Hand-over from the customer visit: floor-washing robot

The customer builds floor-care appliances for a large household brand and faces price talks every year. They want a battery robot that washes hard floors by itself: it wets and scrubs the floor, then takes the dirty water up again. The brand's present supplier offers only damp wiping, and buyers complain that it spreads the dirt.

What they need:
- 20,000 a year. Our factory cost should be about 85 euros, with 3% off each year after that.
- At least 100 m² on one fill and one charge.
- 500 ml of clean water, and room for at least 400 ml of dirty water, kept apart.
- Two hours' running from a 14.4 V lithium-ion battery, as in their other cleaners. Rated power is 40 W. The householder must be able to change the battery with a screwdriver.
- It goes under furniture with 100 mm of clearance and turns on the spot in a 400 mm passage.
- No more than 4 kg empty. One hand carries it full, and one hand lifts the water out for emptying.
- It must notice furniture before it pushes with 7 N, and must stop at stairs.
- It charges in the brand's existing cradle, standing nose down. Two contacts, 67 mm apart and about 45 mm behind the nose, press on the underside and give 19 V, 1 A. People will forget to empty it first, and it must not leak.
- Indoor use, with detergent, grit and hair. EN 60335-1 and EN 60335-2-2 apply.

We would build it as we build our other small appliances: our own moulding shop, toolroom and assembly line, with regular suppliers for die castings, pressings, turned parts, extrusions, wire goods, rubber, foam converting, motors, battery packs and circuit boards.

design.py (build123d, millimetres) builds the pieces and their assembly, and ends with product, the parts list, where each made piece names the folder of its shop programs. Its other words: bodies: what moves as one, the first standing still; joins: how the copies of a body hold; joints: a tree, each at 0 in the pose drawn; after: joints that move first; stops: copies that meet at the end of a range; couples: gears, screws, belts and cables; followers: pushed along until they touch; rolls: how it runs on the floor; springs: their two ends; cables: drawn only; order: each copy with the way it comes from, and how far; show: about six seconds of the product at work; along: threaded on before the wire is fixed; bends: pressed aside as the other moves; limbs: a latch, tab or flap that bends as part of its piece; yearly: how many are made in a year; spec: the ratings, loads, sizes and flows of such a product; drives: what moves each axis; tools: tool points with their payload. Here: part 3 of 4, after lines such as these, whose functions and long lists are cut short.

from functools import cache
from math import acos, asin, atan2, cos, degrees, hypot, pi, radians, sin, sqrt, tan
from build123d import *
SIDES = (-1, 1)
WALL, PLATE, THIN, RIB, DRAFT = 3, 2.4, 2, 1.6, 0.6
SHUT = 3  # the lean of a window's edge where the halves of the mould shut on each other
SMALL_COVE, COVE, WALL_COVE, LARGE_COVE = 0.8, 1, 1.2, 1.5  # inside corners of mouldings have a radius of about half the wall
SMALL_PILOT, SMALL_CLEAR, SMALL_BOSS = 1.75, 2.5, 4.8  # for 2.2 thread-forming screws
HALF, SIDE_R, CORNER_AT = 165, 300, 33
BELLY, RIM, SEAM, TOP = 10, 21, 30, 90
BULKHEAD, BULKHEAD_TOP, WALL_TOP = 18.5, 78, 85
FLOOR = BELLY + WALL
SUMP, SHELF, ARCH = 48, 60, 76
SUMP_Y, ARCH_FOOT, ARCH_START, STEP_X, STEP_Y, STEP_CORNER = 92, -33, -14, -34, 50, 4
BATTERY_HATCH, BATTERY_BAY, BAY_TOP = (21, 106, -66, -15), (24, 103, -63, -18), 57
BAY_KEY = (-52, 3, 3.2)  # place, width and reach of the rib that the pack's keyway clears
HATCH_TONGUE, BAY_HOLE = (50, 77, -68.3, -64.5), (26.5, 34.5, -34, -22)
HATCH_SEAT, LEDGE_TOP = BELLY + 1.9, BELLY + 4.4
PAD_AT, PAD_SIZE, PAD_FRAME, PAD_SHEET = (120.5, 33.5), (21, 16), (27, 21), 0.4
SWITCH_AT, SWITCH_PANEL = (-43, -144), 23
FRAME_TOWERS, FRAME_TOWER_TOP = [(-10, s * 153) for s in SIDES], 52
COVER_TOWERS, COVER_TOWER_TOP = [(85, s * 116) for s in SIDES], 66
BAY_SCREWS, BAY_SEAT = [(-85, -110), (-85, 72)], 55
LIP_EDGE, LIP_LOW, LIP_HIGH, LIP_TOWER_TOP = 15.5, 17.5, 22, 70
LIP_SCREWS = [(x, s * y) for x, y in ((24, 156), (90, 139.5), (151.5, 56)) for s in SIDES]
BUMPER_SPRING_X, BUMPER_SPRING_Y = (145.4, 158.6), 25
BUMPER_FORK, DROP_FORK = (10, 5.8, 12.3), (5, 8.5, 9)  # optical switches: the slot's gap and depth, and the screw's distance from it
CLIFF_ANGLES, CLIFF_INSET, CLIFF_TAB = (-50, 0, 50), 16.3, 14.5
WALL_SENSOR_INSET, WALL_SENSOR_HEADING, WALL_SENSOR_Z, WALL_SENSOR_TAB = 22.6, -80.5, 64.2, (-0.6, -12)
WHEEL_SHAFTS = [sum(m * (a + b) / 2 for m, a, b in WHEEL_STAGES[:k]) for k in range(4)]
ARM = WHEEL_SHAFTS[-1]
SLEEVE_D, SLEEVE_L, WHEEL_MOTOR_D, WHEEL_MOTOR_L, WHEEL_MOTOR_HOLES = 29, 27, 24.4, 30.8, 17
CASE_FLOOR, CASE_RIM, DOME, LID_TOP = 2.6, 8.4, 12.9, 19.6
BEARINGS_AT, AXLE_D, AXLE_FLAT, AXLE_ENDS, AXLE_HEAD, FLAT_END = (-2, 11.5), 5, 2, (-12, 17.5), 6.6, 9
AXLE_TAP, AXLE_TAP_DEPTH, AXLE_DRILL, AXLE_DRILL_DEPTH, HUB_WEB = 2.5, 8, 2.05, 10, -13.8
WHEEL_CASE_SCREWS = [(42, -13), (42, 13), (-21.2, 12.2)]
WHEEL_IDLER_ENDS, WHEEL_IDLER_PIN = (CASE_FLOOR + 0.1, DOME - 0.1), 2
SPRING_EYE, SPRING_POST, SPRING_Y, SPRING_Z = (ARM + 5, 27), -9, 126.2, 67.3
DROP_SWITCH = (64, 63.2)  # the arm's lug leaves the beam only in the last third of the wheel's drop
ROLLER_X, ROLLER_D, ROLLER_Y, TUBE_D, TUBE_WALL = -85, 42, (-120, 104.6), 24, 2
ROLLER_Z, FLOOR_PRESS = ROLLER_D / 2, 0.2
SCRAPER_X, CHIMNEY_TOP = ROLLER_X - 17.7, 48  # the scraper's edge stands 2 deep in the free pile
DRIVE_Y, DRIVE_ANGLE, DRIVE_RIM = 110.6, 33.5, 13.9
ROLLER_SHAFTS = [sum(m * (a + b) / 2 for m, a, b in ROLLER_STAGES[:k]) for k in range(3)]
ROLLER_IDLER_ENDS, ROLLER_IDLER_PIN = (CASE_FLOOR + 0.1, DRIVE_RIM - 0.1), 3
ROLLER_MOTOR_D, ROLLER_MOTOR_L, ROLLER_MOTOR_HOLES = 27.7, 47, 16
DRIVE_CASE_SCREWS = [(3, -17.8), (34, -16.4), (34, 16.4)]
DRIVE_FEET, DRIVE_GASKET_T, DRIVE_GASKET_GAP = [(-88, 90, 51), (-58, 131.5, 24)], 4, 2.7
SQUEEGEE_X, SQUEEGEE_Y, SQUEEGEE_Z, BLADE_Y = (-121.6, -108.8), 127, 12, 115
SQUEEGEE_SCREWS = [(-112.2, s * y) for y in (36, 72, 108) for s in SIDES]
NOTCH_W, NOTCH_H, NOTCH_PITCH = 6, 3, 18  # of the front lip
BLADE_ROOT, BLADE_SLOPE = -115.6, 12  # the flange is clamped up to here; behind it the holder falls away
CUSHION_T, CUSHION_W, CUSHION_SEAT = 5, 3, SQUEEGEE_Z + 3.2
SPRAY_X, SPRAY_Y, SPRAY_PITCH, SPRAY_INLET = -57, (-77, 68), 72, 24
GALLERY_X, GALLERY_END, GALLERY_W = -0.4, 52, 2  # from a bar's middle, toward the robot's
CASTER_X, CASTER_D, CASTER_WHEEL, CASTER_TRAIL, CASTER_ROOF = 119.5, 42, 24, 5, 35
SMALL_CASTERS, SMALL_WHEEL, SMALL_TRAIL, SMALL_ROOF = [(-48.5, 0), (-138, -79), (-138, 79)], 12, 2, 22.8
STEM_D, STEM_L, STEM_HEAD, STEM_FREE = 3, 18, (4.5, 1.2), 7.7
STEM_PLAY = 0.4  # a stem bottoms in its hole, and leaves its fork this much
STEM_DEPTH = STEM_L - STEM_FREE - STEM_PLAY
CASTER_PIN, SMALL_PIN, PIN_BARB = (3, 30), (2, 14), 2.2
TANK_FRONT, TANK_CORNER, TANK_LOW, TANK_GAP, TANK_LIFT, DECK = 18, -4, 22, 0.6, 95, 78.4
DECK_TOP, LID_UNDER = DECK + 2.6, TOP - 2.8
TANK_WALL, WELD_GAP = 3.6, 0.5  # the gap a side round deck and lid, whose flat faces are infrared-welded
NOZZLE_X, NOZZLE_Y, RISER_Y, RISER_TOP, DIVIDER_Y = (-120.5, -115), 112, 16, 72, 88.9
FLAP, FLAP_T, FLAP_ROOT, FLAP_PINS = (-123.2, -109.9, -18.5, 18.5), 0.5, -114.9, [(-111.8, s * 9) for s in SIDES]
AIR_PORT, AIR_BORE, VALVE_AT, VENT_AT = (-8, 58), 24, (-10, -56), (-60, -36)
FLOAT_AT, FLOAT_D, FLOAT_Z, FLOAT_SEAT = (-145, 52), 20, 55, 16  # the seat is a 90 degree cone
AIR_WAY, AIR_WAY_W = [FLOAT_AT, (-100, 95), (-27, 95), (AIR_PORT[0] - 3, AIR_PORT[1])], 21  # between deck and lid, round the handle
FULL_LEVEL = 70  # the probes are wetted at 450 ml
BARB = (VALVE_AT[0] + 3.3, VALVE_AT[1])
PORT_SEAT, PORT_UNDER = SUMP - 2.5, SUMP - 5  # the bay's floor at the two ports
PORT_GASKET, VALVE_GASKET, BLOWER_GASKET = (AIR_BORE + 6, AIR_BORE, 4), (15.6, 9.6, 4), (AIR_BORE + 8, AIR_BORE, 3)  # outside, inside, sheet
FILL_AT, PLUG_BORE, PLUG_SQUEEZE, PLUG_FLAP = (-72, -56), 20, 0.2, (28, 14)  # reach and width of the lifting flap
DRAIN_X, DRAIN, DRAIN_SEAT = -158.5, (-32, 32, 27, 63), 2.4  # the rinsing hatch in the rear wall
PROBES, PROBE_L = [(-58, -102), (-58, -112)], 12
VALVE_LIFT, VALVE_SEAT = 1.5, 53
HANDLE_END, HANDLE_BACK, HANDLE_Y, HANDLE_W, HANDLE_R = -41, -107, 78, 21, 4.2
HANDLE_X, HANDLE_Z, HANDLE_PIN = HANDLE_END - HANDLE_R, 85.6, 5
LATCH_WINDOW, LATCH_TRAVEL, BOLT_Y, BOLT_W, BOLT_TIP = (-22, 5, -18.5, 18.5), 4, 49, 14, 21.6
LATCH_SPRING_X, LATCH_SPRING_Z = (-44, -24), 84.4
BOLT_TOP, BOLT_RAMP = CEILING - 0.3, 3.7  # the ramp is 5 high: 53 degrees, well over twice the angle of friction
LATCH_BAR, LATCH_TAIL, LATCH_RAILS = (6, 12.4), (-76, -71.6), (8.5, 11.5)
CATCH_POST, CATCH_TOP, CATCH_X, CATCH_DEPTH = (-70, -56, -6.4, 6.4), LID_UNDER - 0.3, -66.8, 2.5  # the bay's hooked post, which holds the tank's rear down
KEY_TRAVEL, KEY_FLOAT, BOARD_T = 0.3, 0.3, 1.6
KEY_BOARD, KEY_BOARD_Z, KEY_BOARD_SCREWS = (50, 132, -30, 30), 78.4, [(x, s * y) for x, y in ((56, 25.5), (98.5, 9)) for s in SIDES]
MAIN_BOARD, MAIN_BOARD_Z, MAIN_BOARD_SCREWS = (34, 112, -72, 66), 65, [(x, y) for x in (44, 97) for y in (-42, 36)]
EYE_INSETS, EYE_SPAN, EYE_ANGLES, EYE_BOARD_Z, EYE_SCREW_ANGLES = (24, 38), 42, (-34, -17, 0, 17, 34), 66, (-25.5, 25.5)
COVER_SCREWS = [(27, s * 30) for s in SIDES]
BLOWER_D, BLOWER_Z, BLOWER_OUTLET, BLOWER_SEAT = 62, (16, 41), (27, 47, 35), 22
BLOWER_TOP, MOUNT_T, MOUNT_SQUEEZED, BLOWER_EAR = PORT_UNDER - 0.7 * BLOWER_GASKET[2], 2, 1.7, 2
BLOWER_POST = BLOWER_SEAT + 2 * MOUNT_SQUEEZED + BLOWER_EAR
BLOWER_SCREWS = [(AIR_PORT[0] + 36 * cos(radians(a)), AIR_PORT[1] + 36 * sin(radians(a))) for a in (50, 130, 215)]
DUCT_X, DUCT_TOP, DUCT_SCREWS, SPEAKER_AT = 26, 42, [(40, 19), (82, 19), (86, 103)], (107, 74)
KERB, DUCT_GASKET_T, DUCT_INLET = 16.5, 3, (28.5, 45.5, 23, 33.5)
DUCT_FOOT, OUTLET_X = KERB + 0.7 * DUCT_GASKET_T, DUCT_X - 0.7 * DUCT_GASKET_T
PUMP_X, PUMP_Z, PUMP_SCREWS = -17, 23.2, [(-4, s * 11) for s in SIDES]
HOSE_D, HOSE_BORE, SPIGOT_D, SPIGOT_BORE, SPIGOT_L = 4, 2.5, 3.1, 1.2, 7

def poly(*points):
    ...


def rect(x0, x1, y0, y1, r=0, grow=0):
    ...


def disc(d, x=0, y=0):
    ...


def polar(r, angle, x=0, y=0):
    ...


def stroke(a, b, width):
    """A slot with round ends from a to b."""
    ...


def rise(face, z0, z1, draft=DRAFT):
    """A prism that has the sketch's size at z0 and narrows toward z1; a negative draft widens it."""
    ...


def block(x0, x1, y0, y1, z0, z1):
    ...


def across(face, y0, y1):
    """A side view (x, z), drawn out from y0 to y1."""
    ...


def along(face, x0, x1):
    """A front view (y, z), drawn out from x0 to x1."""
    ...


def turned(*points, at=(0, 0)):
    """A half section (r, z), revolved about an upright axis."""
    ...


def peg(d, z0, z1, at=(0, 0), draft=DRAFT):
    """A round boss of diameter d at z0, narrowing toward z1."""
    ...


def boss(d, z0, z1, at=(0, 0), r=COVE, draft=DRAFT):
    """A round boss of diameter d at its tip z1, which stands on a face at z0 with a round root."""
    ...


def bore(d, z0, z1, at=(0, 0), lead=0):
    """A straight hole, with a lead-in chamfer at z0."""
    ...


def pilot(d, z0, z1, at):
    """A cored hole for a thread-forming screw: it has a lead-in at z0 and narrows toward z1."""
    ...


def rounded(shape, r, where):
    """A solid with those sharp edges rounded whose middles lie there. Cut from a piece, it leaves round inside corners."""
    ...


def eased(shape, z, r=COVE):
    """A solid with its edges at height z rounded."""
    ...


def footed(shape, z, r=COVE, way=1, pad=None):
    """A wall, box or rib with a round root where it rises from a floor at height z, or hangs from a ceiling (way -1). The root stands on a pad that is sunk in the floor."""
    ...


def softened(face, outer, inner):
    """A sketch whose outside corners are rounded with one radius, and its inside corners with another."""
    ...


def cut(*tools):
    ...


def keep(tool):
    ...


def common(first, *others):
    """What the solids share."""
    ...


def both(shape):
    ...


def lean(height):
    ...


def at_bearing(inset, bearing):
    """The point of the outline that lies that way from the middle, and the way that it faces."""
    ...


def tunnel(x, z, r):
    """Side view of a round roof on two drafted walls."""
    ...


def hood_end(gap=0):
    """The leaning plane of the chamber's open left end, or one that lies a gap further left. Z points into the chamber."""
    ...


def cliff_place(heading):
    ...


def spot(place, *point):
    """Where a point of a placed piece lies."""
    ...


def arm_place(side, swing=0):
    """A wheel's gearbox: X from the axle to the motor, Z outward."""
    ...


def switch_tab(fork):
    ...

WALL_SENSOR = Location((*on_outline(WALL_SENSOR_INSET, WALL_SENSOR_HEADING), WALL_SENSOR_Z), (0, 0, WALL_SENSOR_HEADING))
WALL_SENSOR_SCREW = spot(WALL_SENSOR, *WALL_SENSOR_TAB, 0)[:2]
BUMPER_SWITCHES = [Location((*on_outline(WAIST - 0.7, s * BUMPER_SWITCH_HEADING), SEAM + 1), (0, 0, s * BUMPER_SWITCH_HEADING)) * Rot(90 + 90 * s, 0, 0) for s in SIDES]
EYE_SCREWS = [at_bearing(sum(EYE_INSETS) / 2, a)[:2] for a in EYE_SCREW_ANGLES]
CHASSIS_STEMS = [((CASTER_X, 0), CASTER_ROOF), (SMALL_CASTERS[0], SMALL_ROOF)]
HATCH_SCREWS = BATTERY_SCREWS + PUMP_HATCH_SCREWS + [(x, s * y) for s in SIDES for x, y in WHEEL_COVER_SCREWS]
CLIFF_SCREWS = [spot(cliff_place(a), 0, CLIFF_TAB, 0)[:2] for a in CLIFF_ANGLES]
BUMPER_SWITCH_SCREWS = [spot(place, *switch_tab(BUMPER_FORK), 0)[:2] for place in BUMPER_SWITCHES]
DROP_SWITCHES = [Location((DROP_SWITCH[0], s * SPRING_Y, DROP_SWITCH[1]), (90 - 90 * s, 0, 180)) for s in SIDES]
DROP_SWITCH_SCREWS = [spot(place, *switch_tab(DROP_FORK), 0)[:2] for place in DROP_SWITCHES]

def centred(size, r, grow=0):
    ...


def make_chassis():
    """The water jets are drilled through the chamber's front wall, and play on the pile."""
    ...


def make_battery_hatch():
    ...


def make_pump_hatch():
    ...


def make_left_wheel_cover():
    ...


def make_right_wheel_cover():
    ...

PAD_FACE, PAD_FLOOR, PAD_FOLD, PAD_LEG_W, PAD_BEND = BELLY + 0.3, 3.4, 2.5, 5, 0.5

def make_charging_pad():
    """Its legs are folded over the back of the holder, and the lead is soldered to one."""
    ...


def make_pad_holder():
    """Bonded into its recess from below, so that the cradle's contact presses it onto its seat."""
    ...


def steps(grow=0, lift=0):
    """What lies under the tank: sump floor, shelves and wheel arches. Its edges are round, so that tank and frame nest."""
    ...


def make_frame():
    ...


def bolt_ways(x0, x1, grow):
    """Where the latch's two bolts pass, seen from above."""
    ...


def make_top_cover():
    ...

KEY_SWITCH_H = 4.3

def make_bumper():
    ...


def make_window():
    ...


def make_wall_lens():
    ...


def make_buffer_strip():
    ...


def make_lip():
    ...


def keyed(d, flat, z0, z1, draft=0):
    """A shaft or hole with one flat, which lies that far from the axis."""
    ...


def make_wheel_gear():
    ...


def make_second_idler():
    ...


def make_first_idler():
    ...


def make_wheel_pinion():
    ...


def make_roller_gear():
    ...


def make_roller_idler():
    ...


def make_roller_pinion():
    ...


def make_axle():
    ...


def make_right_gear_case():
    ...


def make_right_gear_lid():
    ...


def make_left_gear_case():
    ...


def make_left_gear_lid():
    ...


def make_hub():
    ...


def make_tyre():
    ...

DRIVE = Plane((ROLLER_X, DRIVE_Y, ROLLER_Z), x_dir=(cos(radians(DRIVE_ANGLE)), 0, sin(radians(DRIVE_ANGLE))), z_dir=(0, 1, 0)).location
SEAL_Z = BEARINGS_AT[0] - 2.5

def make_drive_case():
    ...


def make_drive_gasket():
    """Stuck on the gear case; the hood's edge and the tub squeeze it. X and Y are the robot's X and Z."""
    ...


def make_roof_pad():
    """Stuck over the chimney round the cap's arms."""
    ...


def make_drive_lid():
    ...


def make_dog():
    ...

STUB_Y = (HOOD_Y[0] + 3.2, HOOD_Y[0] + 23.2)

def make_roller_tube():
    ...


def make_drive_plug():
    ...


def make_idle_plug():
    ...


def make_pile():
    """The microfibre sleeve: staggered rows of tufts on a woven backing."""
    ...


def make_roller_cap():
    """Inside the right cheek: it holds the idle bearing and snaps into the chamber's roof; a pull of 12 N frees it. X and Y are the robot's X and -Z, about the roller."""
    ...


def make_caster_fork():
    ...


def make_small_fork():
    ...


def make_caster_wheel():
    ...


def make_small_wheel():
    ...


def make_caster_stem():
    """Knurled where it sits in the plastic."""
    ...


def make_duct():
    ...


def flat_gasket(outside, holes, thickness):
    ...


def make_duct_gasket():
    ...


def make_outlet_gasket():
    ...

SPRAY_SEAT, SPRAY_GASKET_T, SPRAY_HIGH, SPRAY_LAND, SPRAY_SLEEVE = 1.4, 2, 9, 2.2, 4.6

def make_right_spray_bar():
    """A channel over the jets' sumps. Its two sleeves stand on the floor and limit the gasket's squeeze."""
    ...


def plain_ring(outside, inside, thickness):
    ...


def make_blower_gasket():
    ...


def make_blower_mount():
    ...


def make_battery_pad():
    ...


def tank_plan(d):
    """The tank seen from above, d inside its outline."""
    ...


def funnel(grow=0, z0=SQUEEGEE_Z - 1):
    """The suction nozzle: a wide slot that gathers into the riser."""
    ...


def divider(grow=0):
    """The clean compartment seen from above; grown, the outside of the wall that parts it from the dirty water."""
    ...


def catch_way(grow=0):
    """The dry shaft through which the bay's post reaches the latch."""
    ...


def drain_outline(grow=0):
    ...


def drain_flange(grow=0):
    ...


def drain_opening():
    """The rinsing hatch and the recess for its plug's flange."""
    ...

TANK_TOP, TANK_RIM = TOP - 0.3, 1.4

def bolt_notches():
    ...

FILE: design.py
@cache
def make_tank():
    """Clean water stands over the bay's floor; dirty water in the rear well and over both shelves."""
    top = TANK_TOP
    sides = lambda d: both(rise(rect(-130, -100, SQUEEGEE_Y - d, 180), 0, SHELF + d))
    within = rise(tank_plan(1.9), DECK, TANK_LOW + 1)
    with BuildPart() as tank:
        add(rise(tank_plan(0), top, TANK_LOW))
        cut(steps(TANK_GAP), *sides(0))

        # The two compartments, with a divider between them, and the ledge for the deck
        room = rise(tank_plan(TANK_WALL), top, TANK_LOW + WALL).cut(steps(TANK_GAP + WALL, WALL).fuse(*sides(WALL)))
        clean = common(room, rise(divider(), DECK + 1, SUMP))
        dirty = common(room - rise(divider(THIN - lean(top - DECK)), top, SUMP, -DRAFT), block(-HALF, ARCH_START + 6, -HALF, HALF, 0, TOP))
        cut(rounded(clean, LARGE_COVE, lambda p: p.Z < DECK), rounded(dirty, WALL_COVE, lambda p: p.Z < top - 1 and p.X < ARCH_START + 5))
        cut(eased(rise(softened(tank_plan(TANK_RIM), SMALL_COVE, COVE), top, DECK), DECK, WELD_GAP), *bolt_notches())

        # Frame of the rinsing hatch, and four fins that guide and carry the float
        r, rest = FLOAT_D / 2, 0.6 * FLOAT_D / 2
        fin = [rise(rect(r + 0.9, r + 6.5, -0.7, 0.7), DECK - 4, TANK_LOW + 1, -DRAFT), rise(rect(rest, r + 2, -0.6, 0.6), FLOAT_Z - sqrt(r**2 - rest**2), TANK_LOW + 1, -DRAFT)]
        fins = [Location((*FLOAT_AT, 0), (0, 0, 90 * k)) * shape for k in range(4) for shape in fin]
        y, z = DRAIN[1] + 5.5, DRAIN[3] + 5.5
        arch = along(poly((-y - 1, TANK_LOW), (y + 1, TANK_LOW), (y + 0.2, z, 6.5), (-y - 0.2, z, 6.5)), -170, DRAIN_X + 5)
        frame = common(arch, rise(rect(-170, DRAIN_X + DRAIN_SEAT, -60, 60), z + 0.3, TANK_LOW + 1, -DRAFT))
        add([common(shape, within) for shape in (*fins, frame)])

        # Nozzle, riser, air pipe, the post's shaft, valve seat, probe sheaths, fill plug's seat and finger scoop
        skirt = rect(*NOZZLE_X, -NOZZLE_Y, NOZZLE_Y, grow=THIN)
        scoop = lambda grow: Pos(*FILL_AT) * rise(rect(PLUG_BORE / 2 + 7, PLUG_FLAP[0] + 14, -10, 10, 6, grow), SUMP + grow / 2, SUMP + 8 + grow, 3)
        mouth = footed(rise(skirt, TANK_LOW + 1, SQUEEGEE_Z), TANK_LOW, way=-1) - rise(rect(-130, BLADE_ROOT, -130, 130), CUSHION_SEAT, 0, -DRAFT)
        floor = SUMP + WALL
        add([footed(funnel(THIN, TANK_LOW + 1), TANK_LOW + WALL), mouth, rise(rect(*NOZZLE_X, -RISER_Y, RISER_Y, grow=1.5), 44, RISER_TOP)])
        add([boss(AIR_BORE + 4.2, floor, DECK, AIR_PORT), footed(rise(catch_way(THIN), SUMP + 1, DECK), floor), boss(9, floor, VALVE_SEAT, VALVE_AT), *[boss(5.2, SHELF + WALL, FULL_LEVEL, at) for at in PROBES]])
        add([boss(PLUG_BORE + 14, floor, SUMP + 4.8, FILL_AT), footed(scoop(THIN), floor)])

        # Posts of the rear casters and bosses of the squeegee
        for at in SMALL_CASTERS[1:]:
            add([boss(24.5, TANK_LOW, 8.5, at, SMALL_COVE), boss(7, SMALL_ROOF + 2.4, SMALL_ROOF + 12.4, at), peg(23, TANK_LOW + 1, SMALL_ROOF + 2.4, at)])
            cut(eased(peg(21.2, 8, SMALL_ROOF, at), SMALL_ROOF), bore(STEM_D + 0.14, SMALL_ROOF, SMALL_ROOF + STEM_DEPTH, at, 0.3))
        add([peg(SMALL_BOSS + 0.4, SQUEEGEE_Z, TANK_LOW + 1, at, -DRAFT) for at in SQUEEGEE_SCREWS])
        cut(*[pilot(SMALL_PILOT, SQUEEGEE_Z, SQUEEGEE_Z + 7, at) for at in SQUEEGEE_SCREWS])

        cut(funnel(), rise(rect(*NOZZLE_X, -RISER_Y, RISER_Y, LARGE_COVE, -0.5), 44.5, RISER_TOP + 1, -DRAFT), drain_opening())
        cut(peg(AIR_BORE, SUMP, SUMP + 13, AIR_PORT), peg(AIR_BORE - 4, SUMP + 13, SUMP + 15, AIR_PORT), peg(AIR_BORE - 0.4, SUMP + 15, DECK + 1, AIR_PORT, -DRAFT))
        cut(rise(catch_way(), SUMP, DECK + 1), rise(catch_way(1), SUMP, SUMP + 2.4, 25))
        cut(bore(5, SUMP, 60, VALVE_AT, 0.8), *[bore(2.08, SHELF, RISER_TOP, at, 0.3) for at in PROBES])
        r = PLUG_BORE / 2
        cut(turned((0, SUMP - 1), (r + 5, SUMP - 1), (r + 4.9, SUMP + 2.6), (r, SUMP + 2.6), (r, SUMP + 6), (0, SUMP + 6), at=FILL_AT), eased(scoop(0), SUMP + 8))
        cut(Pos(*FILL_AT) * rise(rect(0, PLUG_FLAP[0], -PLUG_FLAP[1] / 2 - 0.5, PLUG_FLAP[1] / 2 + 0.5), SUMP, SUMP + 2.6))
    return tank.part


HANDLE_PINS = [s * (HANDLE_Y - y) for s in SIDES for y in (-2, HANDLE_W + 2)]


@cache
def make_deck():
    """The top of both compartments, welded onto their walls. Its baffle turns the riser's spray away from the float's seat."""
    baffle = poly((-133.6, -20), (-132, -20), (-132, 26.4), (-111, 26.4), (-111, 28), (-133.6, 28))
    pressed = RISER_TOP + 0.85 * FLAP_T
    x0, x1, _, y = LATCH_WINDOW
    with BuildPart() as deck:
        extrude(Pos(0, 0, DECK) * tank_plan(TANK_RIM + lean(TANK_TOP - DECK) + WELD_GAP), DECK_TOP - DECK, dir=(0, 0, 1))
        add([peg(4, DECK + 1, DECK - 4, VALVE_AT, 2), rise(baffle, DECK + 1, RISER_TOP - 6)])  # valve spring's spigot, splash baffle

        # A rib presses the flap's root on the riser, and two pins place it
        add(rise(rect(FLAP_ROOT, FLAP_ROOT + 1.8, *FLAP[2:]), pressed, DECK + 1, -DRAFT))
        add([shape for at in FLAP_PINS for shape in (peg(3.4, RISER_TOP + FLAP_T, DECK + 1, at, -DRAFT), peg(1.8, RISER_TOP + 1, RISER_TOP - 1.5, at))])

        # Cradles and rest of the handle; the latch's guides, stops and spring seat, so that it is put together in the open
        add([rise(rect(HANDLE_X - 2, HANDLE_X + 2, y - 1.3, y + 1.3), DECK + 1, HANDLE_Z - HANDLE_PIN / 2 - 0.25) for y in HANDLE_PINS])
        add(rise(rect(HANDLE_BACK + 1, HANDLE_BACK + 5, -30, 30), DECK + 1, HANDLE_Z - HANDLE_R, 0))
        back = x0 - 2 - LATCH_TRAVEL
        ribs = [rect(*ends, s * a, s * b) for s in SIDES for ends, a, b in (((back - 1.6, x1 - 4), y + 2.3, y + 3.7), ((back - 1.6, back), LATCH_RAILS[1] + 1, y + 3), ((LATCH_SPRING_X[0] - 1, back - 1.5), 2.9, 4.2))]
        ribs += [rect(LATCH_SPRING_X[0] - 1.6, LATCH_SPRING_X[0], -4.2, 4.2), rect(LATCH_BAR[1], LATCH_BAR[1] + 1.3, -30, 30)]
        add([rise(rib, DECK_TOP, LID_UNDER - 0.8) for rib in ribs])

        r = FLOAT_SEAT / 2
        cut(turned((0, DECK), (r, DECK), (r - 1.6, DECK + 1.6), (r - 1.6, DECK_TOP), (0, DECK_TOP), at=FLOAT_AT), bore(16, DECK, DECK_TOP, AIR_WAY[-1]))
        cut(rise(catch_way(-lean(DECK - SUMP)), DECK, DECK_TOP, 0))
        cut(bore(3, DECK - 1, TOP, VENT_AT), *[bore(1.4, DECK - 1, TOP, polar(3.4, 120 * k, *VENT_AT)) for k in range(3)])
    return deck.part


@cache
def make_riser_flap():
    """The suction lifts it; it shuts the riser when the tank is tipped."""
    return flat_gasket(rect(*FLAP, r=1), [disc(1.6, *at) for at in FLAP_PINS], FLAP_T)


def handle_plan(grow=0, end=None):
    """The handle's U, grown all round."""
    end, y, w = HANDLE_END + grow if end is None else end, HANDLE_Y + grow, HANDLE_W + 2 * grow
    back = HANDLE_BACK - 1.2 - grow
    return poly((end, y), (back + 6.5, y, 35 + grow), (back, 0, 380), (back + 6.5, -y, 35 + grow), (end, -y), (end, -y + w), (back + w + 4, -y + w, 19 - grow), (back + w, 0, 380), (back + w + 4, y - w, 19 - grow), (end, y - w))


def handle_pocket():
    """Its sides, which the pins pass through, lean further than the ends that the handle stops against."""
    return common(rise(handle_plan(0.3, HANDLE_END + 1), DECK_TOP, TOP, -SHUT), rise(rect(-130, HANDLE_END + 0.1, -100, 100), DECK_TOP, TOP, -DRAFT))


def air_way(grow=0):
    return [stroke(a, b, AIR_WAY_W + 2 * grow) for a, b in zip(AIR_WAY, AIR_WAY[1:])]


@cache
def make_tank_lid():
    under = LID_UNDER
    scoop = lambda g: common(across(poly((-121 - 2 * g, TOP + 0.5), (-121 - 2 * g, TOP - 0.5 - g / 2), (HANDLE_BACK - 4 - g / 2, 84 - g), (HANDLE_BACK + 2, 84 - g), (HANDLE_BACK + 2, TOP + 0.5)), -30, 30), rise(rect(-130, -90, -18 - g, 18 + g), TOP + 1, 80, 5))
    with BuildPart() as lid:
        add(rise(tank_plan(TANK_RIM + WELD_GAP), TOP, DECK_TOP))
        cut(rise(tank_plan(TANK_RIM + WELD_GAP + THIN), DECK_TOP, under))
        add([rise(way, TOP, under, 0) for way in bolt_ways(TANK_FRONT - 3, TANK_FRONT - 0.3, 0.3)])
        add([rise(handle_plan(2.2), under + 1, DECK_TOP), common(scoop(1.8), block(-130, -90, -30, 30, DECK_TOP, TOP))])

        # Ribs, and the walls of the air way from the float's seat to the air pipe
        add([rise(rib, DECK_TOP, under + 1, -DRAFT) for rib in (rect(-90, -6, -101.4, -100), rect(-135, -133.6, -70, 30), *air_way(1.4))])
        cut(*[rise(leg, DECK_TOP, under) for leg in air_way()])

        cut(handle_pocket(), scoop(0), rise(rect(*LATCH_WINDOW, r=1.5), 86, TOP + 1, 0))
        cut(*[across(tunnel(HANDLE_X, HANDLE_Z, HANDLE_PIN / 2 + 0.25), y - 2.6, y + 2.6) for y in HANDLE_PINS])
        cut(*[rise(way, under, 80, -DRAFT) for way in bolt_ways(10, 30, 0.3)])
    return lid.part


@cache
def make_handle():
    low, high = HANDLE_Z - HANDLE_R, HANDLE_Z + HANDLE_R
    with BuildPart() as handle:
        add([rise(handle_plan(0, HANDLE_END + 1), HANDLE_Z, z, 1) for z in (low, high)])
        keep(across(poly((-130, low - 1), (HANDLE_X, low - 1), (HANDLE_X, high + 1), (-130, high + 1)) + disc(2 * HANDLE_R - 0.02, HANDLE_X, HANDLE_Z), -100, 100))
        cut(rise(handle_plan(-WALL, HANDLE_END - 2.8), low - 1, high - WALL, 1))
        add([across(disc(HANDLE_PIN, HANDLE_X, HANDLE_Z), y - 1.5 - 1.5 * (way > 0), y + 1.5 + 1.5 * (way < 0)) for y, way in zip(HANDLE_PINS, (-1, 1, 1, -1))])
    return handle.part


@cache
def make_latch():
    x0, x1, y0, y1 = LATCH_WINDOW
    low, middle, high, reach = DECK_TOP + 0.1, LATCH_SPRING_Z, BOLT_TOP, BOLT_Y + BOLT_W / 2
    with BuildPart() as latch:
        add([rise(rect(x0 - 2, x1 + 2, y0 - 2, y1 + 2, 1), middle, z) for z in (low, high)])
        # Cross bar, bolts and spring spigot
        back, front = LATCH_BAR
        add([rise(rect(back, front, -reach, reach), middle, z, draft) for z, draft in ((low, DRAFT), (high, 0))])
        cut(*[rise(rect(back + 2, front - 2, s * a, s * b), low, middle) for s in SIDES for a, b in ((1, 19), (21, 41), (43, reach - 2))])
        bolt = across(poly((front - 1, low), (BOLT_TIP - BOLT_RAMP, low), (BOLT_TIP, low + 5), (BOLT_TIP, BOLT_TOP), (front - 1, BOLT_TOP)), -reach - 1, reach + 1)
        add([common(bolt, rise(way, middle, z, draft)) for way in bolt_ways(front - 2, BOLT_TIP + 1, 0) for z, draft in ((low, DRAFT), (high, 0))])
        cut(*[rise(way, low, middle) for way in bolt_ways(front, BOLT_TIP - BOLT_RAMP - 1, -2)])
        # Tail, whose nose goes under the roof of the bay's post
        tip, (inner, outer) = CATCH_X + CATCH_DEPTH, LATCH_RAILS
        add(rise(rect(LATCH_TAIL[0], x0 - 1, -outer, outer, 1) - rect(LATCH_TAIL[1], x0, -inner, inner), middle, low))
        add(common(across(poly((LATCH_TAIL[0] + 1, low), (tip - 1.7, low), (tip, low + 2.3), (tip, middle), (LATCH_TAIL[0] + 1, middle)), -4, 4), rise(rect(-80, -60, -3.3, 3.3), middle, low)))
        add(along(disc(3.4, 0, middle), LATCH_SPRING_X[1] - 4, x0 - 1))
        cut(across(poly((x0 + 0.5, high + 1), (x0 + 0.7, low + 1.5, 1), (x0 + 13, low + 1.5), (x1, high - 2.1), (x1 + 0.1, high + 1)), y0, y1) & rise(rect(-40, 20, y0, y1), high + 1, low, 1))
        cut(across(poly((x0 + 13.5, low - 1), (x0 + 13.5, low), (x1 + 0.4, high - 3.7), (x1 + 0.5, low - 1)), y0 + 0.4, y1 - 0.4))
    return latch.part


POPPET_HEAD = VALVE_SEAT + VALVE_LIFT + 1.5


@cache
def make_poppet():
    """The tank's outlet valve."""
    z = POPPET_HEAD
    with BuildPart() as poppet:
        add(turned((0, z - 1.1), (2.6, z - 1.1), (2.6, z), (4.6, z), (4.6, z + 1.6), (2, z + 1.6), (1.8, z + 5), (0, z + 5)))
        add([Rot(0, 0, a) * rise(rect(-2.3, 2.3, -0.6, 0.6), z - 1, SUMP + 0.2 + VALVE_LIFT) for a in (0, 90)])
    return poppet.part


@cache
def make_plug():
    """Fill plug: a cup with a bead that catches behind its seat, and a flap that a finger lifts and peels it out by."""
    r, (reach, width) = PLUG_BORE / 2, PLUG_FLAP
    with BuildPart() as plug:
        with BuildSketch(Plane.XZ):
            add(poly((0, 6), (r - 2, 6), (r - 1.8, 0.4), (r + 4, 0.4), (r + 4, 2.6), (r + PLUG_SQUEEZE, 2.6), (r + PLUG_SQUEEZE, 4.9), (r + 0.55, 5.4), (r - 0.8, 8), (0, 8)))
        revolve(axis=Axis.Z)
        add(rise(rect(r - 1, reach, -width / 2, width / 2, 3), 2.6, 0.4, 0))
    return plug.part


@cache
def make_drain_plug():
    """Shuts the rinsing hatch. A grip stands in its cup, off centre, so that it peels out."""
    bead, middle = DRAIN_SEAT + 1, (DRAIN[2] + DRAIN[3]) / 2
    with BuildPart() as plug:
        add([rise(drain_flange(), 0, -2.2, 0), rise(drain_outline(PLUG_SQUEEZE), 0, bead, 0), rise(drain_outline(0.55), bead, bead + 2.4, 25), rise(drain_outline(0.55), bead, bead - 0.4, 45)])
        cut(rise(drain_outline(-THIN), -2.2, bead, 2))
        add(rise(rect(12, 14.6, middle - 11, middle + 11, 1), bead + 0.5, -5, 1))
    return plug.part


SLOT_X, SUCTION_PORTS = (NOZZLE_X[0] + 0.5, NOZZLE_X[1] - 0.6), (17, 54, 84, 101)


def suction_spans():
    """The ends of the holder's slots, between bridges at the screws."""
    stops = [-NOZZLE_Y - 1, *sorted(y for _, y in SQUEEGEE_SCREWS[:4]), NOZZLE_Y + 1]
    return [(a + 0.8, b - 0.8) for a, b in zip(stops, stops[1:])]


def blade_room():
    """The slope of the holder that the blade's rear dips onto."""
    z, rear = SQUEEGEE_Z - 1.5, SQUEEGEE_X[0] - 1
    slope = poly((BLADE_ROOT, z + 1), (BLADE_ROOT, z), (rear, z - (BLADE_ROOT - rear) * tan(radians(BLADE_SLOPE))), (rear, z + 1))
    return across(slope, -BLADE_Y - 0.4, BLADE_Y + 0.4)


@cache
def make_squeegee_holder():
    (x0, x1), z = SQUEEGEE_X, SQUEEGEE_Z - 1.3
    with BuildPart() as holder:
        add(rise(poly((x1, -SQUEEGEE_Y), (x1, SQUEEGEE_Y), (x0 + 4, SQUEEGEE_Y), (x0, BLADE_Y + 4), (x0, -BLADE_Y - 4), (x0 + 4, -SQUEEGEE_Y)), z, z - 3.6, 1.5))
        add([bore(4.4, z - 1, SQUEEGEE_Z, at) for at in SQUEEGEE_SCREWS])  # sleeves that limit the squeeze
        cut(blade_room(), *[rise(rect(*SLOT_X, *span, r=0.3), z, z - 5, -1) for span in suction_spans()])
        cut(*[turned((0, 0), (2.35, 0), (2.25, z - 1.4), (SMALL_CLEAR / 2, z - 1.4), (SMALL_CLEAR / 2, 20), (0, 20), at=at) for at in SQUEEGEE_SCREWS])
    return holder.part


@cache
def make_blade():
    """A flange that seals the nozzle's mouth, the rear lip that wipes the floor, and a front lip whose notches let in water, grit and air."""
    (x0, x1), z, foot = SQUEEGEE_X, SQUEEGEE_Z, -FLOOR_PRESS
    with BuildPart() as blade:
        add(across(poly((x1, z - 1.5), (x1, z), (x0 - 3.1, z), (x0 - 2.9, foot), (x0 - 2.2, foot), (x0 - 0.6, z - 1.5)), -BLADE_Y, BLADE_Y))
        add([rise(rect(SLOT_X[1] - 1.3, SLOT_X[1] - 0.15, a + 0.2, b - 0.2), z - 1.5, 0, 1) for a, b in suction_spans()])
        cut(*[Pos(SLOT_X[1], NOTCH_PITCH * (k + 0.5)) * rise(centred((4, NOTCH_W), 0), 0, NOTCH_H, 3) for k in range(-6, 6)])
        ports = [rect(SLOT_X[0], SLOT_X[1] - 1.4, s * y - 7, s * y + 7, 0.5) for s in SIDES for y in SUCTION_PORTS]
        cut(*[bore(4.5, 0, 20, at) for at in SQUEEGEE_SCREWS], *[rise(port, z - 2, 20, 0) for port in ports])
    return blade.part


@cache
def make_blade_cushion():
    """Soft foam under the nozzle's rear and end walls: it seals them, and presses the lip down with about 2 N."""
    x, y, half = NOZZLE_X[0] - THIN / 2, NOZZLE_Y + THIN / 2, CUSHION_W / 2
    return flat_gasket(rect(x - half, BLADE_ROOT, -y - half, y + half), rect(x + half, 0, half - y, y - half), CUSHION_T)


# ---------------------------------------------------------------- boards
EYE_OUTLINE = [at_bearing(inset, way * EYE_SPAN * k / 6)[:2] for inset, way in zip(EYE_INSETS, (1, -1)) for k in range(-6, 7)]


# The main board's sockets: the middle of the mouth, and the way that it faces
SOCKETS = {
    **{name: (MAIN_BOARD[0], y, 180) for name, y in (("battery", -28), ("switch", -12.2), ("pump", -4), ("probes", 3.2), ("roller", 11.2), ("blower", 22.4))},
    **{name: (MAIN_BOARD[1], y, 0) for name, y in (("right bumper", -47), ("pads", -38), ("middle cliff", -29), ("eyes", 36), ("left bumper", 51))},
    **{name: (x, MAIN_BOARD[2], -90) for name, x in (("wall", 39.2), ("right wheel", 51.4), ("right drop", 63.5), ("right cliff", 87.7))},
    **{name: (x, MAIN_BOARD[3], 90) for name, x in (("left wheel", 51.4), ("left drop", 63.5), ("keys", 75.6), ("left cliff", 87.7), ("speaker", 97.4))},
}
KEY_SOCKET, EYE_SOCKET_BEARING, SOCKET_RISE = (SOCKETS["keys"][0], KEY_BOARD[3], 90), 8.5, 2.6


def bare_board(outline, screws, hole):
    with BuildPart() as board:
        with BuildSketch():
            add(outline)
            with Locations(*screws):
                Circle(hole / 2, mode=Mode.SUBTRACT)
        extrude(amount=BOARD_T)
    return board.part


@cache
def make_main_board():
    return bare_board(rect(*MAIN_BOARD), MAIN_BOARD_SCREWS, 3.2)


@cache
def make_key_board():
    return bare_board(rect(*KEY_BOARD), KEY_BOARD_SCREWS, 2.7)


@cache
def make_eye_board():
    return bare_board(poly(*EYE_OUTLINE), EYE_SCREWS, 2.7)


# ---------------------------------------------------------------- springs and bought parts
SPRING_HOOK = spot(arm_place(-1), *SPRING_EYE, 0)[0] - 6.6
WHEEL_SPRING_TENSION = 3.3  # initial tension in N
SPRINGS = {  # wire, outside, active coils, free length, fitted length
    "wheel": (1, 7.5, 38, 39, round(SPRING_HOOK - SPRING_POST, 1)),
    "bumper": (0.4, 5, 10, 21, BUMPER_SPRING_X[1] - BUMPER_SPRING_X[0]),
    "latch": (0.45, 5, 14, 28, LATCH_SPRING_X[1] - LATCH_SPRING_X[0]),
    "valve": (0.5, 5.4, 14, 30, DECK - POPPET_HEAD - 1.6),
}


def spring(name):
    wire, outer, _, _, fitted = SPRINGS[name]
    return plain_ring(outer, outer - 2 * wire, fitted)


def make_wheel_spring():
    return spring("wheel")


def make_bumper_spring():
    return spring("bumper")


def make_latch_spring():
    return spring("latch")


def make_valve_spring():
    return spring("valve")


def pan_screw(d, length, head, height, point):
    """ISO 7045 or thread-forming pan head with a cross recess; the origin is under the head."""
    tip = [(0, -length), (d / 10, -length), (d / 2, -length + 0.8 * d)] if point else [(0, -length), (0.38 * d, -length), (d / 2, -length + 0.12 * d)]
    with BuildPart() as screw:
        add(turned(*tip, (d / 2, 0), (head / 2, 0), (head / 2, 0.5 * height), (head / 3, height), (0, height)))
        cut(*[Rot(0, 0, a) * across(poly((-0.5 * d, height), (0, 0.2 * height), (0.5 * d, height)), -0.1 * d, 0.1 * d) for a in (0, 90)])
    return screw.part


@cache
def tapping(d, length):
    return pan_screw(d, length, round(1.9 * d, 1), 0.83 * d, True)


@cache
def machine_screw(d, length):
    return pan_screw(d, length, *{2.5: (5, 2.1), 3: (5.6, 2.4)}[d], False)


@cache
def dowel(d, length):
    return turned((0, 0), (0.4 * d, 0), (d / 2, 0.1 * d), (d / 2, length - 0.1 * d), (0.4 * d, length), (0, length))


@cache
def ring(inside, outside, width):
    return plain_ring(outside, inside, width)


@cache
def o_ring(inside, cord):
    return Solid.make_torus((inside + cord) / 2, cord / 2)


def can_motor(d, length, spigot, shaft, holes, screw, encoder):
    """A brushed motor's case; its face is at z = 0."""
    with BuildPart() as motor:
        add(turned((0, 2), (spigot / 2, 2), (spigot / 2, 0), (d / 2, 0, 1), (d / 2, -length, 0.6), (4, -length), (4, -length - 1), (0, -length - 1)))
        if encoder:
            add([bore(d - 2, -length - 1, -length - 2), block(-4.5, 4.5, 6, 10, -length - 2, -length - 6.5)])
        else:
            add([block(-1.4, 1.4, s * 10 - 0.25, s * 10 + 0.25, -length, -length - 4) for s in SIDES])
        cut(bore(shaft + 0.1, 3, -length - 3), bore(d - 7, -6, -length + 4), *[bore(screw, 0, -4, (0, s * holes / 2)) for s in SIDES])
    return motor.part


def armature(d, length, shaft, encoder):
    """Shaft with a flat, windings and, with an encoder, the magnet disc."""
    with BuildPart() as rotor:
        add([bore(shaft, CASE_FLOOR + 0.2, -length - (5 if encoder else 0.8)), keyed(shaft, shaft / 2 - 0.3, CASE_FLOOR, 8), bore(d - 7.6, -6.1, -length + 4.1)])
        if encoder:
            add(bore(10, -length - 2.6, -length - 5))
    return rotor.part


@cache
def blower():
    """Volute with its motor's stator; the outlet points forward."""
    (z0, z1), (y0, y1, top), r = BLOWER_Z, BLOWER_OUTLET, BLOWER_D / 2
    with BuildPart() as case:
        add([turned((0, z0), (r, z0, 2), (r, z1 - 0.5, 5), (0, z1 - 0.5), at=AIR_PORT), block(AIR_PORT[0], OUTLET_X - 1, y0, y1, z0, top), along(rect(*DUCT_INLET, r=1, grow=3.4), OUTLET_X - 1.6, OUTLET_X)])
        add([bore(AIR_BORE + 10, z0 + 5, BLOWER_TOP, AIR_PORT), bore(AIR_BORE - 0.2, z0 + 5, BLOWER_TOP + 1.2, AIR_PORT)])
        for x, y in BLOWER_SCREWS:
            ear = Pos(*AIR_PORT) * Rot(0, 0, degrees(atan2(y - AIR_PORT[1], x - AIR_PORT[0]))) * rect(r - 2, 40.8, -4.8, 4.8, 2)
            add(rise(ear, BLOWER_SEAT + MOUNT_SQUEEZED, BLOWER_POST - MOUNT_SQUEEZED, 0))
        cut(bore(BLOWER_D - 4, z0 + 7, z1 - 6, AIR_PORT), bore(AIR_BORE - 3, z0 + 8, SUMP, AIR_PORT), block(AIR_PORT[0], 40, *DUCT_INLET), bore(3.1, z0 + 1, z1, AIR_PORT))
        cut(*[bore(6, 0, 50, at) for at in BLOWER_SCREWS])
    return case.part


@cache
def impeller():
    z = BLOWER_Z[0]
    with BuildPart() as fan:
        add([bore(3, z + 1, z + 10), turned((0, z + 7.6), (24, z + 7.6), (24, z + 8.6), (6, z + 8.6), (2.5, z + 13), (0, z + 13))])
        add([Rot(0, 0, 40 * k) * rise(poly((9, 0), (17, 4), (21.5, 10), (20.8, 10.5), (16.5, 4.8), (8.8, 0.8)), z + 8, z + 18, 0) for k in range(9)])
    return fan.part


PUMP_PORTS, PUMP_END = [(PUMP_X + 5, PUMP_Z - 1.2), (PUMP_X, PUMP_Z + 3), (PUMP_X - 5, PUMP_Z - 1.2)], 22  # inlet, right and left outlet


@cache
def pump():
    """Twin peristaltic pump: gear motor on the left, head and barbs on the right."""
    z = PUMP_Z
    with BuildPart() as body:
        add([across(disc(18, PUMP_X, z), 6, PUMP_END), across(rect(PUMP_X - 9, PUMP_X + 9, z - 9, z + 9, 3), -17, 6)])
        add([rise(rect(PUMP_X + 7, x + 2.5, y - 3, y + 3, 1), z - 1, z + 1, 0) for x, y in PUMP_SCREWS])
        barb = turned((0, 16), (1.35, 16), (1.35, PUMP_END - 2.5), (1.55, PUMP_END - 2.5), (1.2, PUMP_END), (0, PUMP_END))
        add([Location((x, 0, z), (90, 0, 0)) * barb for x, z in PUMP_PORTS])
        cut(across(disc(14, PUMP_X, z), -15, -1), across(disc(3.1, PUMP_X, z), -2, 5), *[bore(SMALL_CLEAR, 0, 40, at) for at in PUMP_SCREWS], *[across(disc(1.8, *at), -30, -14.9) for at in PUMP_PORTS])
    return body.part


@cache
def pump_rotor():
    with BuildPart() as rotor:
        add([bore(3, -14, 4.9), bore(11, -14.4, -13.4), bore(11, -2.2, -1.2), *[bore(3.4, -14, -2, polar(3.7, 120 * k)) for k in range(3)]])
    return rotor.part


def hose(*corners):
    """Silicone hose through corners; its ends are stretched over their spigots."""
    with BuildPart() as tube:
        with BuildLine() as path:
            FilletPolyline(*corners, radius=HOSE_BEND)
        with BuildSketch(Plane(path.line @ 0, z_dir=path.line % 0)):
            Circle(HOSE_D / 2)
            Circle(HOSE_BORE / 2, mode=Mode.SUBTRACT)
        sweep()
    return tube.part


# Each has a loop: the inlet hose reaches the frame while that is held above the chassis, and all three let the pump out through its hatch
HOSE_BEND, BAR_TOP = 9, FLOOR + SPRAY_SEAT + SPRAY_HIGH
HOSE_TOP = BAR_TOP + SPIGOT_L + HOSE_BEND
INLET, RIGHT_OUTLET, LEFT_OUTLET = (lambda y, x=x, z=z: (x, y, z) for x, z in PUMP_PORTS)
SPRAY_INLETS = [(SPRAY_X + GALLERY_X, y - s * SPRAY_INLET) for y, s in zip(SPRAY_Y, SIDES)]


@cache
def inlet_hose():
    z = PUMP_PORTS[0][1]
    return hose(INLET(-17), INLET(-36), (5, -53, z), (5, -89, z), (-30, -89, z), (-30, BARB[1], z), (*BARB, z), (*BARB, PORT_UNDER))


@cache
def right_hose():
    at = SPRAY_INLETS[0]
    return hose(RIGHT_OUTLET(-17), RIGHT_OUTLET(-34), (-36, -74, 33), (at[0], -74, HOSE_TOP), (*at, HOSE_TOP), (*at, BAR_TOP))


@cache
def left_hose():
    at = SPRAY_INLETS[1]
    return hose(LEFT_OUTLET(-17), LEFT_OUTLET(-40), (-47, -40, 27), (at[0], -15, HOSE_TOP), (*at, HOSE_TOP), (*at, BAR_TOP))


@cache
def hose_clip():
    with BuildPart() as clip:
        add([bore(HOSE_D + 0.8, 0, 3), block(1.5, 4.6, -1, 1, 0, 3)])
        cut(bore(HOSE_D, 0, 3))
    return clip.part


BATTERY_SIZE = (77, 43, 42.6)


@cache
def battery():
    """Four 21700 cells in shrink sleeve, with the protection board, its three contact plates and a keyway at one end."""
    length, width, height = BATTERY_SIZE
    with BuildPart() as pack:
        add([along(disc(21.6, a * (width / 2 - 10.8), height / 2 + b * (height / 2 - 10.8)), -length / 2, length / 2 - 4) for a in SIDES for b in SIDES])
        add(along(rect(-width / 2 + 1.5, width / 2 - 1.5, 1.5, height - 1.5, 9), -length / 2, length / 2))
        add(block(length / 2 - 8, length / 2, -18.5, -6.5, height / 2, height))
        y, half = BATTERY_AT[1] - BAY_KEY[0], BAY_KEY[1] / 2 + 1
        cut(block(length / 2 - BAY_KEY[2], length, y - half, y + half, 0, height))
    return pack.part


@cache
def battery_contact():
    """It snaps into the bay's roof; its three spring fingers are drawn pushed in by the pack."""
    x0, x1, y0, y1 = BAY_HOLE
    with BuildPart() as contact:
        add([rise(rect(*BAY_HOLE, r=1, grow=-0.1), BAY_TOP, BAY_TOP + 5, 0), rise(rect(*BAY_HOLE, r=1, grow=0.6), BAY_TOP - 0.8, BAY_TOP, 0)])
        barb = [(-0.5, BAY_TOP + 2.3), (0.5, BAY_TOP + 2.3), (-0.5, BAY_TOP + 4.8)]
        add([along(poly(*[(y + s * out, z) for out, z in barb]), x0 + 2, x1 - 2) for y, s in zip((y0, y1), SIDES)])
        add([block(x0 + 2, x1 - 2, (y0 + y1) / 2 + y - 1, (y0 + y1) / 2 + y + 1, BATTERY_AT[2] + BATTERY_SIZE[2], BAY_TOP) for y in (-3, 0, 3)])
    return contact.part


@cache
def rocker_switch():
    with BuildPart() as switch:
        add([block(-9.5, 9.5, -6.35, 6.35, -11, 0), rise(rect(-10.5, 10.5, -7.5, 7.5, 0.8), 0, 2, 0), across(poly((-8.3, 1), (8.3, 1), (8.3, 5.1), (0, 3.1), (-8.3, 2.1)), -5, 5)])
        add([block(s * 3.5 - 0.4, s * 3.5 + 0.4, -2.4, 2.4, -17.1, -10) for s in SIDES])
    return switch.part


@cache
def slot_switch(fork):
    """A slotted optical switch; its slot opens toward +X."""
    (gap, depth, screw_y), base = fork, 3.2
    with BuildPart() as switch:
        add([block(0, base + depth, -gap / 2 - 3.8, gap / 2 + 3.8, -2.5, 2.5), rise(rect(0.4, 5.6, gap / 2 + 2, screw_y + 2.6, 1), -1, 1, 0)])
        cut(block(base, base + depth + 1, -gap / 2, gap / 2, -3, 3), bore(SMALL_CLEAR, -2, 2, switch_tab(fork)))
    return switch.part


@cache
def cliff_sensor():
    with BuildPart() as sensor:
        add([rise(rect(-2.9, 2.9, -11, 11, 1), -10, 3, 0), rise(rect(-2.6, 2.6, 9, CLIFF_TAB + 2.6, 1), 0, 2, 0)])
        cut(bore(SMALL_CLEAR, -1, 3, (0, CLIFF_TAB)), block(-2, 2, -0.4, 0.4, -11, -9.5))
    return sensor.part


@cache
def wall_sensor():
    with BuildPart() as sensor:
        x, y = WALL_SENSOR_TAB
        add([rise(rect(-2.5, 2.5, -9, 9, 1), -4, 2, 0), rise(rect(x - 2.5, x + 2.5, y - 2.6, -7, 1), 0, 2, 0)])
        cut(bore(SMALL_CLEAR, -1, 3, WALL_SENSOR_TAB), block(2, 3, -0.4, 0.4, -3.5, 1.5))
    return sensor.part


@cache
def key_switch():
    with BuildPart() as switch:
        add(block(-3, 3, -3, 3, 0, 3.4))
        cut(bore(3.6, 2 - KEY_TRAVEL, 4))
    return switch.part


@cache
def umbrella_valve():
    t = DECK_TOP - DECK
    return turned((0, -1), (2, -1), (5, -0.5), (5, 0), (1.5, 0), (1.5, t), (2, t), (1, t + 2), (0, t + 2))


# ---------------------------------------------------------------- places
def down(x, y, z):
    return Location((x, y, z))


def up(x, y, z):
    return Location((x, y, z), (180, 0, 0))


def forward(x, y, z):
    return Location((x, y, z), (0, 90, 0))


def leftward(x, y, z):
    return Location((x, y, z), (-90, 0, 0))


ARMS = [arm_place(s) for s in SIDES]
GEARBOXES = [*ARMS, DRIVE]
ROLLER = leftward(ROLLER_X, 0, ROLLER_Z)
SMALL_AXLES = [(x - SMALL_TRAIL, y, SMALL_WHEEL / 2) for x, y in SMALL_CASTERS]
CASTER_AXLE = (CASTER_X - CASTER_TRAIL, 0, CASTER_WHEEL / 2)
KEY_Z = KEY_BOARD_Z + BOARD_T
BATTERY_AT = ((BATTERY_BAY[0] + BATTERY_BAY[1]) / 2, (BATTERY_BAY[2] + BATTERY_BAY[3]) / 2, BELLY + 3)
GASKET_Z = (SUMP + PORT_SEAT - PORT_GASKET[2]) / 2  # drawn free, midway; tank and frame squeeze it by over a quarter, also when the tank rides up against its latch
HOME = Location()

if __name__ == "__main__":
    screw, long_screw, small_screw, case_screw = tapping(2.6, 8), tapping(2.6, 10), tapping(2.2, 6.5), tapping(2.2, 8)
    wheel_motor = can_motor(WHEEL_MOTOR_D, WHEEL_MOTOR_L, 6.4, 2, WHEEL_MOTOR_HOLES, 3, True)
    wheel_armature = armature(WHEEL_MOTOR_D, WHEEL_MOTOR_L, 2, True)

    wheel_spring, bumper_spring, key_plunger, contact = make_wheel_spring(), make_bumper_spring(), bore(3.5, 2, KEY_SWITCH_H), turned((0, -8), (0.5, -8), (0.5, -6), (1.5, -6), (1.5, -1), (0.8, -1), (0.8, 0), (0, 0))
    assembly = Compound(children=[
        HOME * make_chassis(),  # Chassis-1
        HOME * make_frame(),  # Frame-1
        HOME * make_top_cover(),  # Top cover-1
        HOME * make_battery_hatch(),  # Battery hatch-1
        HOME * make_pump_hatch(),  # Pump hatch-1
        HOME * make_right_wheel_cover(),  # Right wheel cover-1
        HOME * make_left_wheel_cover(),  # Left wheel cover-1
        *[up(*at, HATCH_SEAT) * screw for at in HATCH_SCREWS],  # Hatch screw
        *[up(*at, z - THIN) * long_screw for towers, z in ((FRAME_TOWERS, FRAME_TOWER_TOP), (COVER_TOWERS, COVER_TOWER_TOP)) for at in towers],  # Tower screw
        *[down(*at, BAY_SEAT) * screw for at in BAY_SCREWS],  # Bay screw
        *[up(*at, BULKHEAD_TOP - 2.2) * screw for at in COVER_SCREWS],  # Cover screw
        *[down(PAD_AT[0], s * PAD_AT[1], 0) * make_pad_holder() for s in SIDES],  # Pad holder
        *[down(PAD_AT[0], s * PAD_AT[1], PAD_FACE) * make_charging_pad() for s in SIDES],  # Charging pad
        up(*SWITCH_AT, SWITCH_PANEL) * rocker_switch(),  # Main switch-1
        Location(BATTERY_AT, (0, 0, 180)) * battery(),  # Battery-1
        HOME * battery_contact(),  # Battery contact-1
        down(*BATTERY_AT[:2], BAY_TOP - THIN) * make_battery_pad(),  # Battery pad-1

        HOME * make_bumper(),  # Bumper-1
        HOME * make_lip(),  # Bumper lip-1
        HOME * make_window(),  # Window-1
        HOME * make_wall_lens(),  # Wall lens-1
        HOME * make_buffer_strip(),  # Buffer strip-1
        *[up(*at, LIP_TOWER_TOP - THIN) * case_screw for at in LIP_SCREWS],  # Lip screw
        *[forward(BUMPER_SPRING_X[0], s * BUMPER_SPRING_Y, SEAM) * bumper_spring for s in SIDES],  # Bumper spring
        WALL_SENSOR * wall_sensor(),  # Wall sensor-1
        down(*WALL_SENSOR_SCREW, WALL_SENSOR_Z + 2) * small_screw,  # Wall sensor screw-1
        *[cliff_place(a) * cliff_sensor() for a in CLIFF_ANGLES],  # Cliff sensor
        *[place * slot_switch(BUMPER_FORK) for place in BUMPER_SWITCHES],  # Bumper switch
        *[place * slot_switch(DROP_FORK) for place in DROP_SWITCHES],  # Drop switch
        *[down(*at, z) * small_screw for spots, z in ((CLIFF_SCREWS + BUMPER_SWITCH_SCREWS, SEAM + 2), (DROP_SWITCH_SCREWS, DROP_SWITCH[1] + 1)) for at in spots],  # Sensor screw

        ARMS[0] * make_right_gear_case(),  # Right gear case-1
        ARMS[0] * make_right_gear_lid(),  # Right gear lid-1
        ARMS[1] * make_left_gear_case(),  # Left gear case-1
        ARMS[1] * make_left_gear_lid(),  # Left gear lid-1
        *[arm * Pos(x, -s * y, CASE_RIM + PLATE) * case_screw for arm, s in zip(ARMS, SIDES) for x, y in WHEEL_CASE_SCREWS],  # Gear lid screw
        *[arm * Location((ARM, 0, 0), (0, 0, 90 + 90 * s)) * wheel_motor for arm, s in zip(ARMS, SIDES)],  # Wheel motor
        *[arm * Pos(ARM, 0, 0) * wheel_armature for arm in ARMS],  # Wheel armature
        *[arm * Pos(ARM, s * WHEEL_MOTOR_HOLES / 2, CASE_FLOOR) * machine_screw(3, 6) for arm in ARMS for s in SIDES],  # Wheel motor screw
        *[arm * Pos(ARM, 0, 0) * make_wheel_pinion() for arm in ARMS],  # Wheel pinion
        *[arm * Pos(WHEEL_SHAFTS[2], 0, 0) * make_first_idler() for arm in ARMS],  # First idler
        *[arm * Pos(WHEEL_SHAFTS[1], 0, 0) * make_second_idler() for arm in ARMS],  # Second idler
        *[arm * make_wheel_gear() for arm in ARMS],  # Wheel gear
        *[arm * Pos(x, 0, 1) * dowel(WHEEL_IDLER_PIN, 14) for arm in ARMS for x in WHEEL_SHAFTS[1:3]],  # Idler pin
        *[box * make_axle() for box in GEARBOXES],  # Axle
        *[box * Pos(0, 0, z) * ring(AXLE_D, 6.9, 5) for box in GEARBOXES for z in BEARINGS_AT],  # Axle bearing inner
        *[box * Pos(0, 0, z) * ring(7.3, 11, 5) for box in GEARBOXES for z in BEARINGS_AT],  # Axle bearing outer
        *[box * up(0, 0, HUB_WEB) * machine_screw(AXLE_TAP, 8) for box in GEARBOXES],  # Axle screw
        *[arm * make_hub() for arm in ARMS],  # Hub
        *[arm * make_tyre() for arm in ARMS],  # Tyre
        *[forward(SPRING_POST, s * SPRING_Y, SPRING_Z) * wheel_spring for s in SIDES],  # Wheel spring

        DRIVE * make_drive_case(),  # Drive case-1
        DRIVE * make_drive_lid(),  # Drive lid-1
        hood_end(DRIVE_GASKET_GAP) * make_drive_gasket(),  # Drive gasket-1
        down(0, 0, CHIMNEY_TOP) * make_roof_pad(),  # Roof pad-1
        *[DRIVE * Pos(*at, DRIVE_RIM + THIN) * case_screw for at in DRIVE_CASE_SCREWS],  # Drive lid screw
        *[down(x, y, z + 2.2) * screw for x, y, z in DRIVE_FEET],  # Drive foot screw
        DRIVE * Pos(ROLLER_SHAFTS[2], 0, 0) * can_motor(ROLLER_MOTOR_D, ROLLER_MOTOR_L, 10, 2.3, ROLLER_MOTOR_HOLES, 2.5, False),  # Roller motor-1
        DRIVE * Pos(ROLLER_SHAFTS[2], 0, 0) * armature(ROLLER_MOTOR_D, ROLLER_MOTOR_L, 2.3, False),  # Roller armature-1
        *[DRIVE * Pos(ROLLER_SHAFTS[2], s * ROLLER_MOTOR_HOLES / 2, CASE_FLOOR) * machine_screw(2.5, 6) for s in SIDES],  # Roller motor screw
        DRIVE * Pos(ROLLER_SHAFTS[2], 0, 0) * make_roller_pinion(),  # Roller pinion-1
        DRIVE * Pos(ROLLER_SHAFTS[1], 0, 0) * make_roller_idler(),  # Roller idler-1
        DRIVE * Pos(ROLLER_SHAFTS[1], 0, 0.9) * dowel(ROLLER_IDLER_PIN, 16),  # Roller idler pin-1
        DRIVE * make_roller_gear(),  # Roller gear-1
        DRIVE * Pos(0, 0, SEAL_Z) * ring(7, 11, 2),  # Shaft seal-1
        DRIVE * make_dog(),  # Dog-1
        ROLLER * make_roller_tube(),  # Roller tube-1
        ROLLER * Rot(0, 0, -DRIVE_ANGLE) * make_drive_plug(),  # Drive plug-1
        ROLLER * make_idle_plug(),  # Idle plug-1
        ROLLER * make_pile(),  # Pile-1
        ROLLER * Pos(0, 0, STUB_Y[0]) * dowel(4, 20),  # Roller stub-1
        ROLLER * Pos(0, 0, STUB_Y[0] + 0.4) * ring(4, 5.6, 4),  # Stub bearing inner-1
        ROLLER * Pos(0, 0, STUB_Y[0] + 0.4) * ring(6, 9, 4),  # Stub bearing outer-1
        ROLLER * make_roller_cap(),  # Roller cap-1

        down(CASTER_X, 0, 0) * make_caster_fork(),  # Caster fork-1
        leftward(*CASTER_AXLE) * make_caster_wheel(),  # Caster wheel-1
        leftward(*CASTER_AXLE) * Pos(0, 0, -CASTER_PIN[1] / 2) * dowel(*CASTER_PIN),  # Caster pin-1
        *[down(*at, 0) * make_small_fork() for at in SMALL_CASTERS],  # Small fork
        *[leftward(*at) * make_small_wheel() for at in SMALL_AXLES],  # Small wheel
        *[leftward(*at) * Pos(0, 0, -SMALL_PIN[1] / 2) * dowel(*SMALL_PIN) for at in SMALL_AXLES],  # Small pin
        *[down(*at, roof - STEM_FREE - STEM_PLAY) * make_caster_stem() for at, roof in CHASSIS_STEMS + [(at, SMALL_ROOF) for at in SMALL_CASTERS[1:]]],  # Caster stem

        HOME * blower(),  # Blower-1
        down(*AIR_PORT, 0) * impeller(),  # Impeller-1
        *[down(*at, z) * make_blower_mount() for z in (BLOWER_SEAT, BLOWER_POST - MOUNT_T) for at in BLOWER_SCREWS],  # Blower mount
        *[down(*at, BLOWER_POST) * ring(3.2, 9, 0.8) for at in BLOWER_SCREWS],  # Blower washer
        *[down(*at, BLOWER_POST + 0.8) * screw for at in BLOWER_SCREWS],  # Blower screw
        down(*AIR_PORT, BLOWER_TOP) * make_blower_gasket(),  # Blower gasket-1
        HOME * make_duct(),  # Duct-1
        down(0, 0, DUCT_FOOT - DUCT_GASKET_T) * make_duct_gasket(),  # Duct gasket-1
        Plane.YZ.offset(OUTLET_X).location * make_outlet_gasket(),  # Outlet gasket-1
        *[down(*at, BLOWER_SEAT + THIN) * screw for at in DUCT_SCREWS],  # Duct screw
        down(*SPEAKER_AT, DUCT_TOP) * turned((0, 1.5), (9.5, 0.2), (9.5, 0), (11.5, 0), (11.5, 3), (6.5, 3.6), (6.5, 6), (0, 6)),  # Speaker-1
        HOME * pump(),  # Pump-1
        leftward(PUMP_X, 0, PUMP_Z) * pump_rotor(),  # Pump rotor-1
        *[down(*at, PUMP_Z + 1) * small_screw for at in PUMP_SCREWS],  # Pump screw
        down(SPRAY_X, SPRAY_Y[0], FLOOR) * make_right_spray_bar(),  # Right spray bar-1
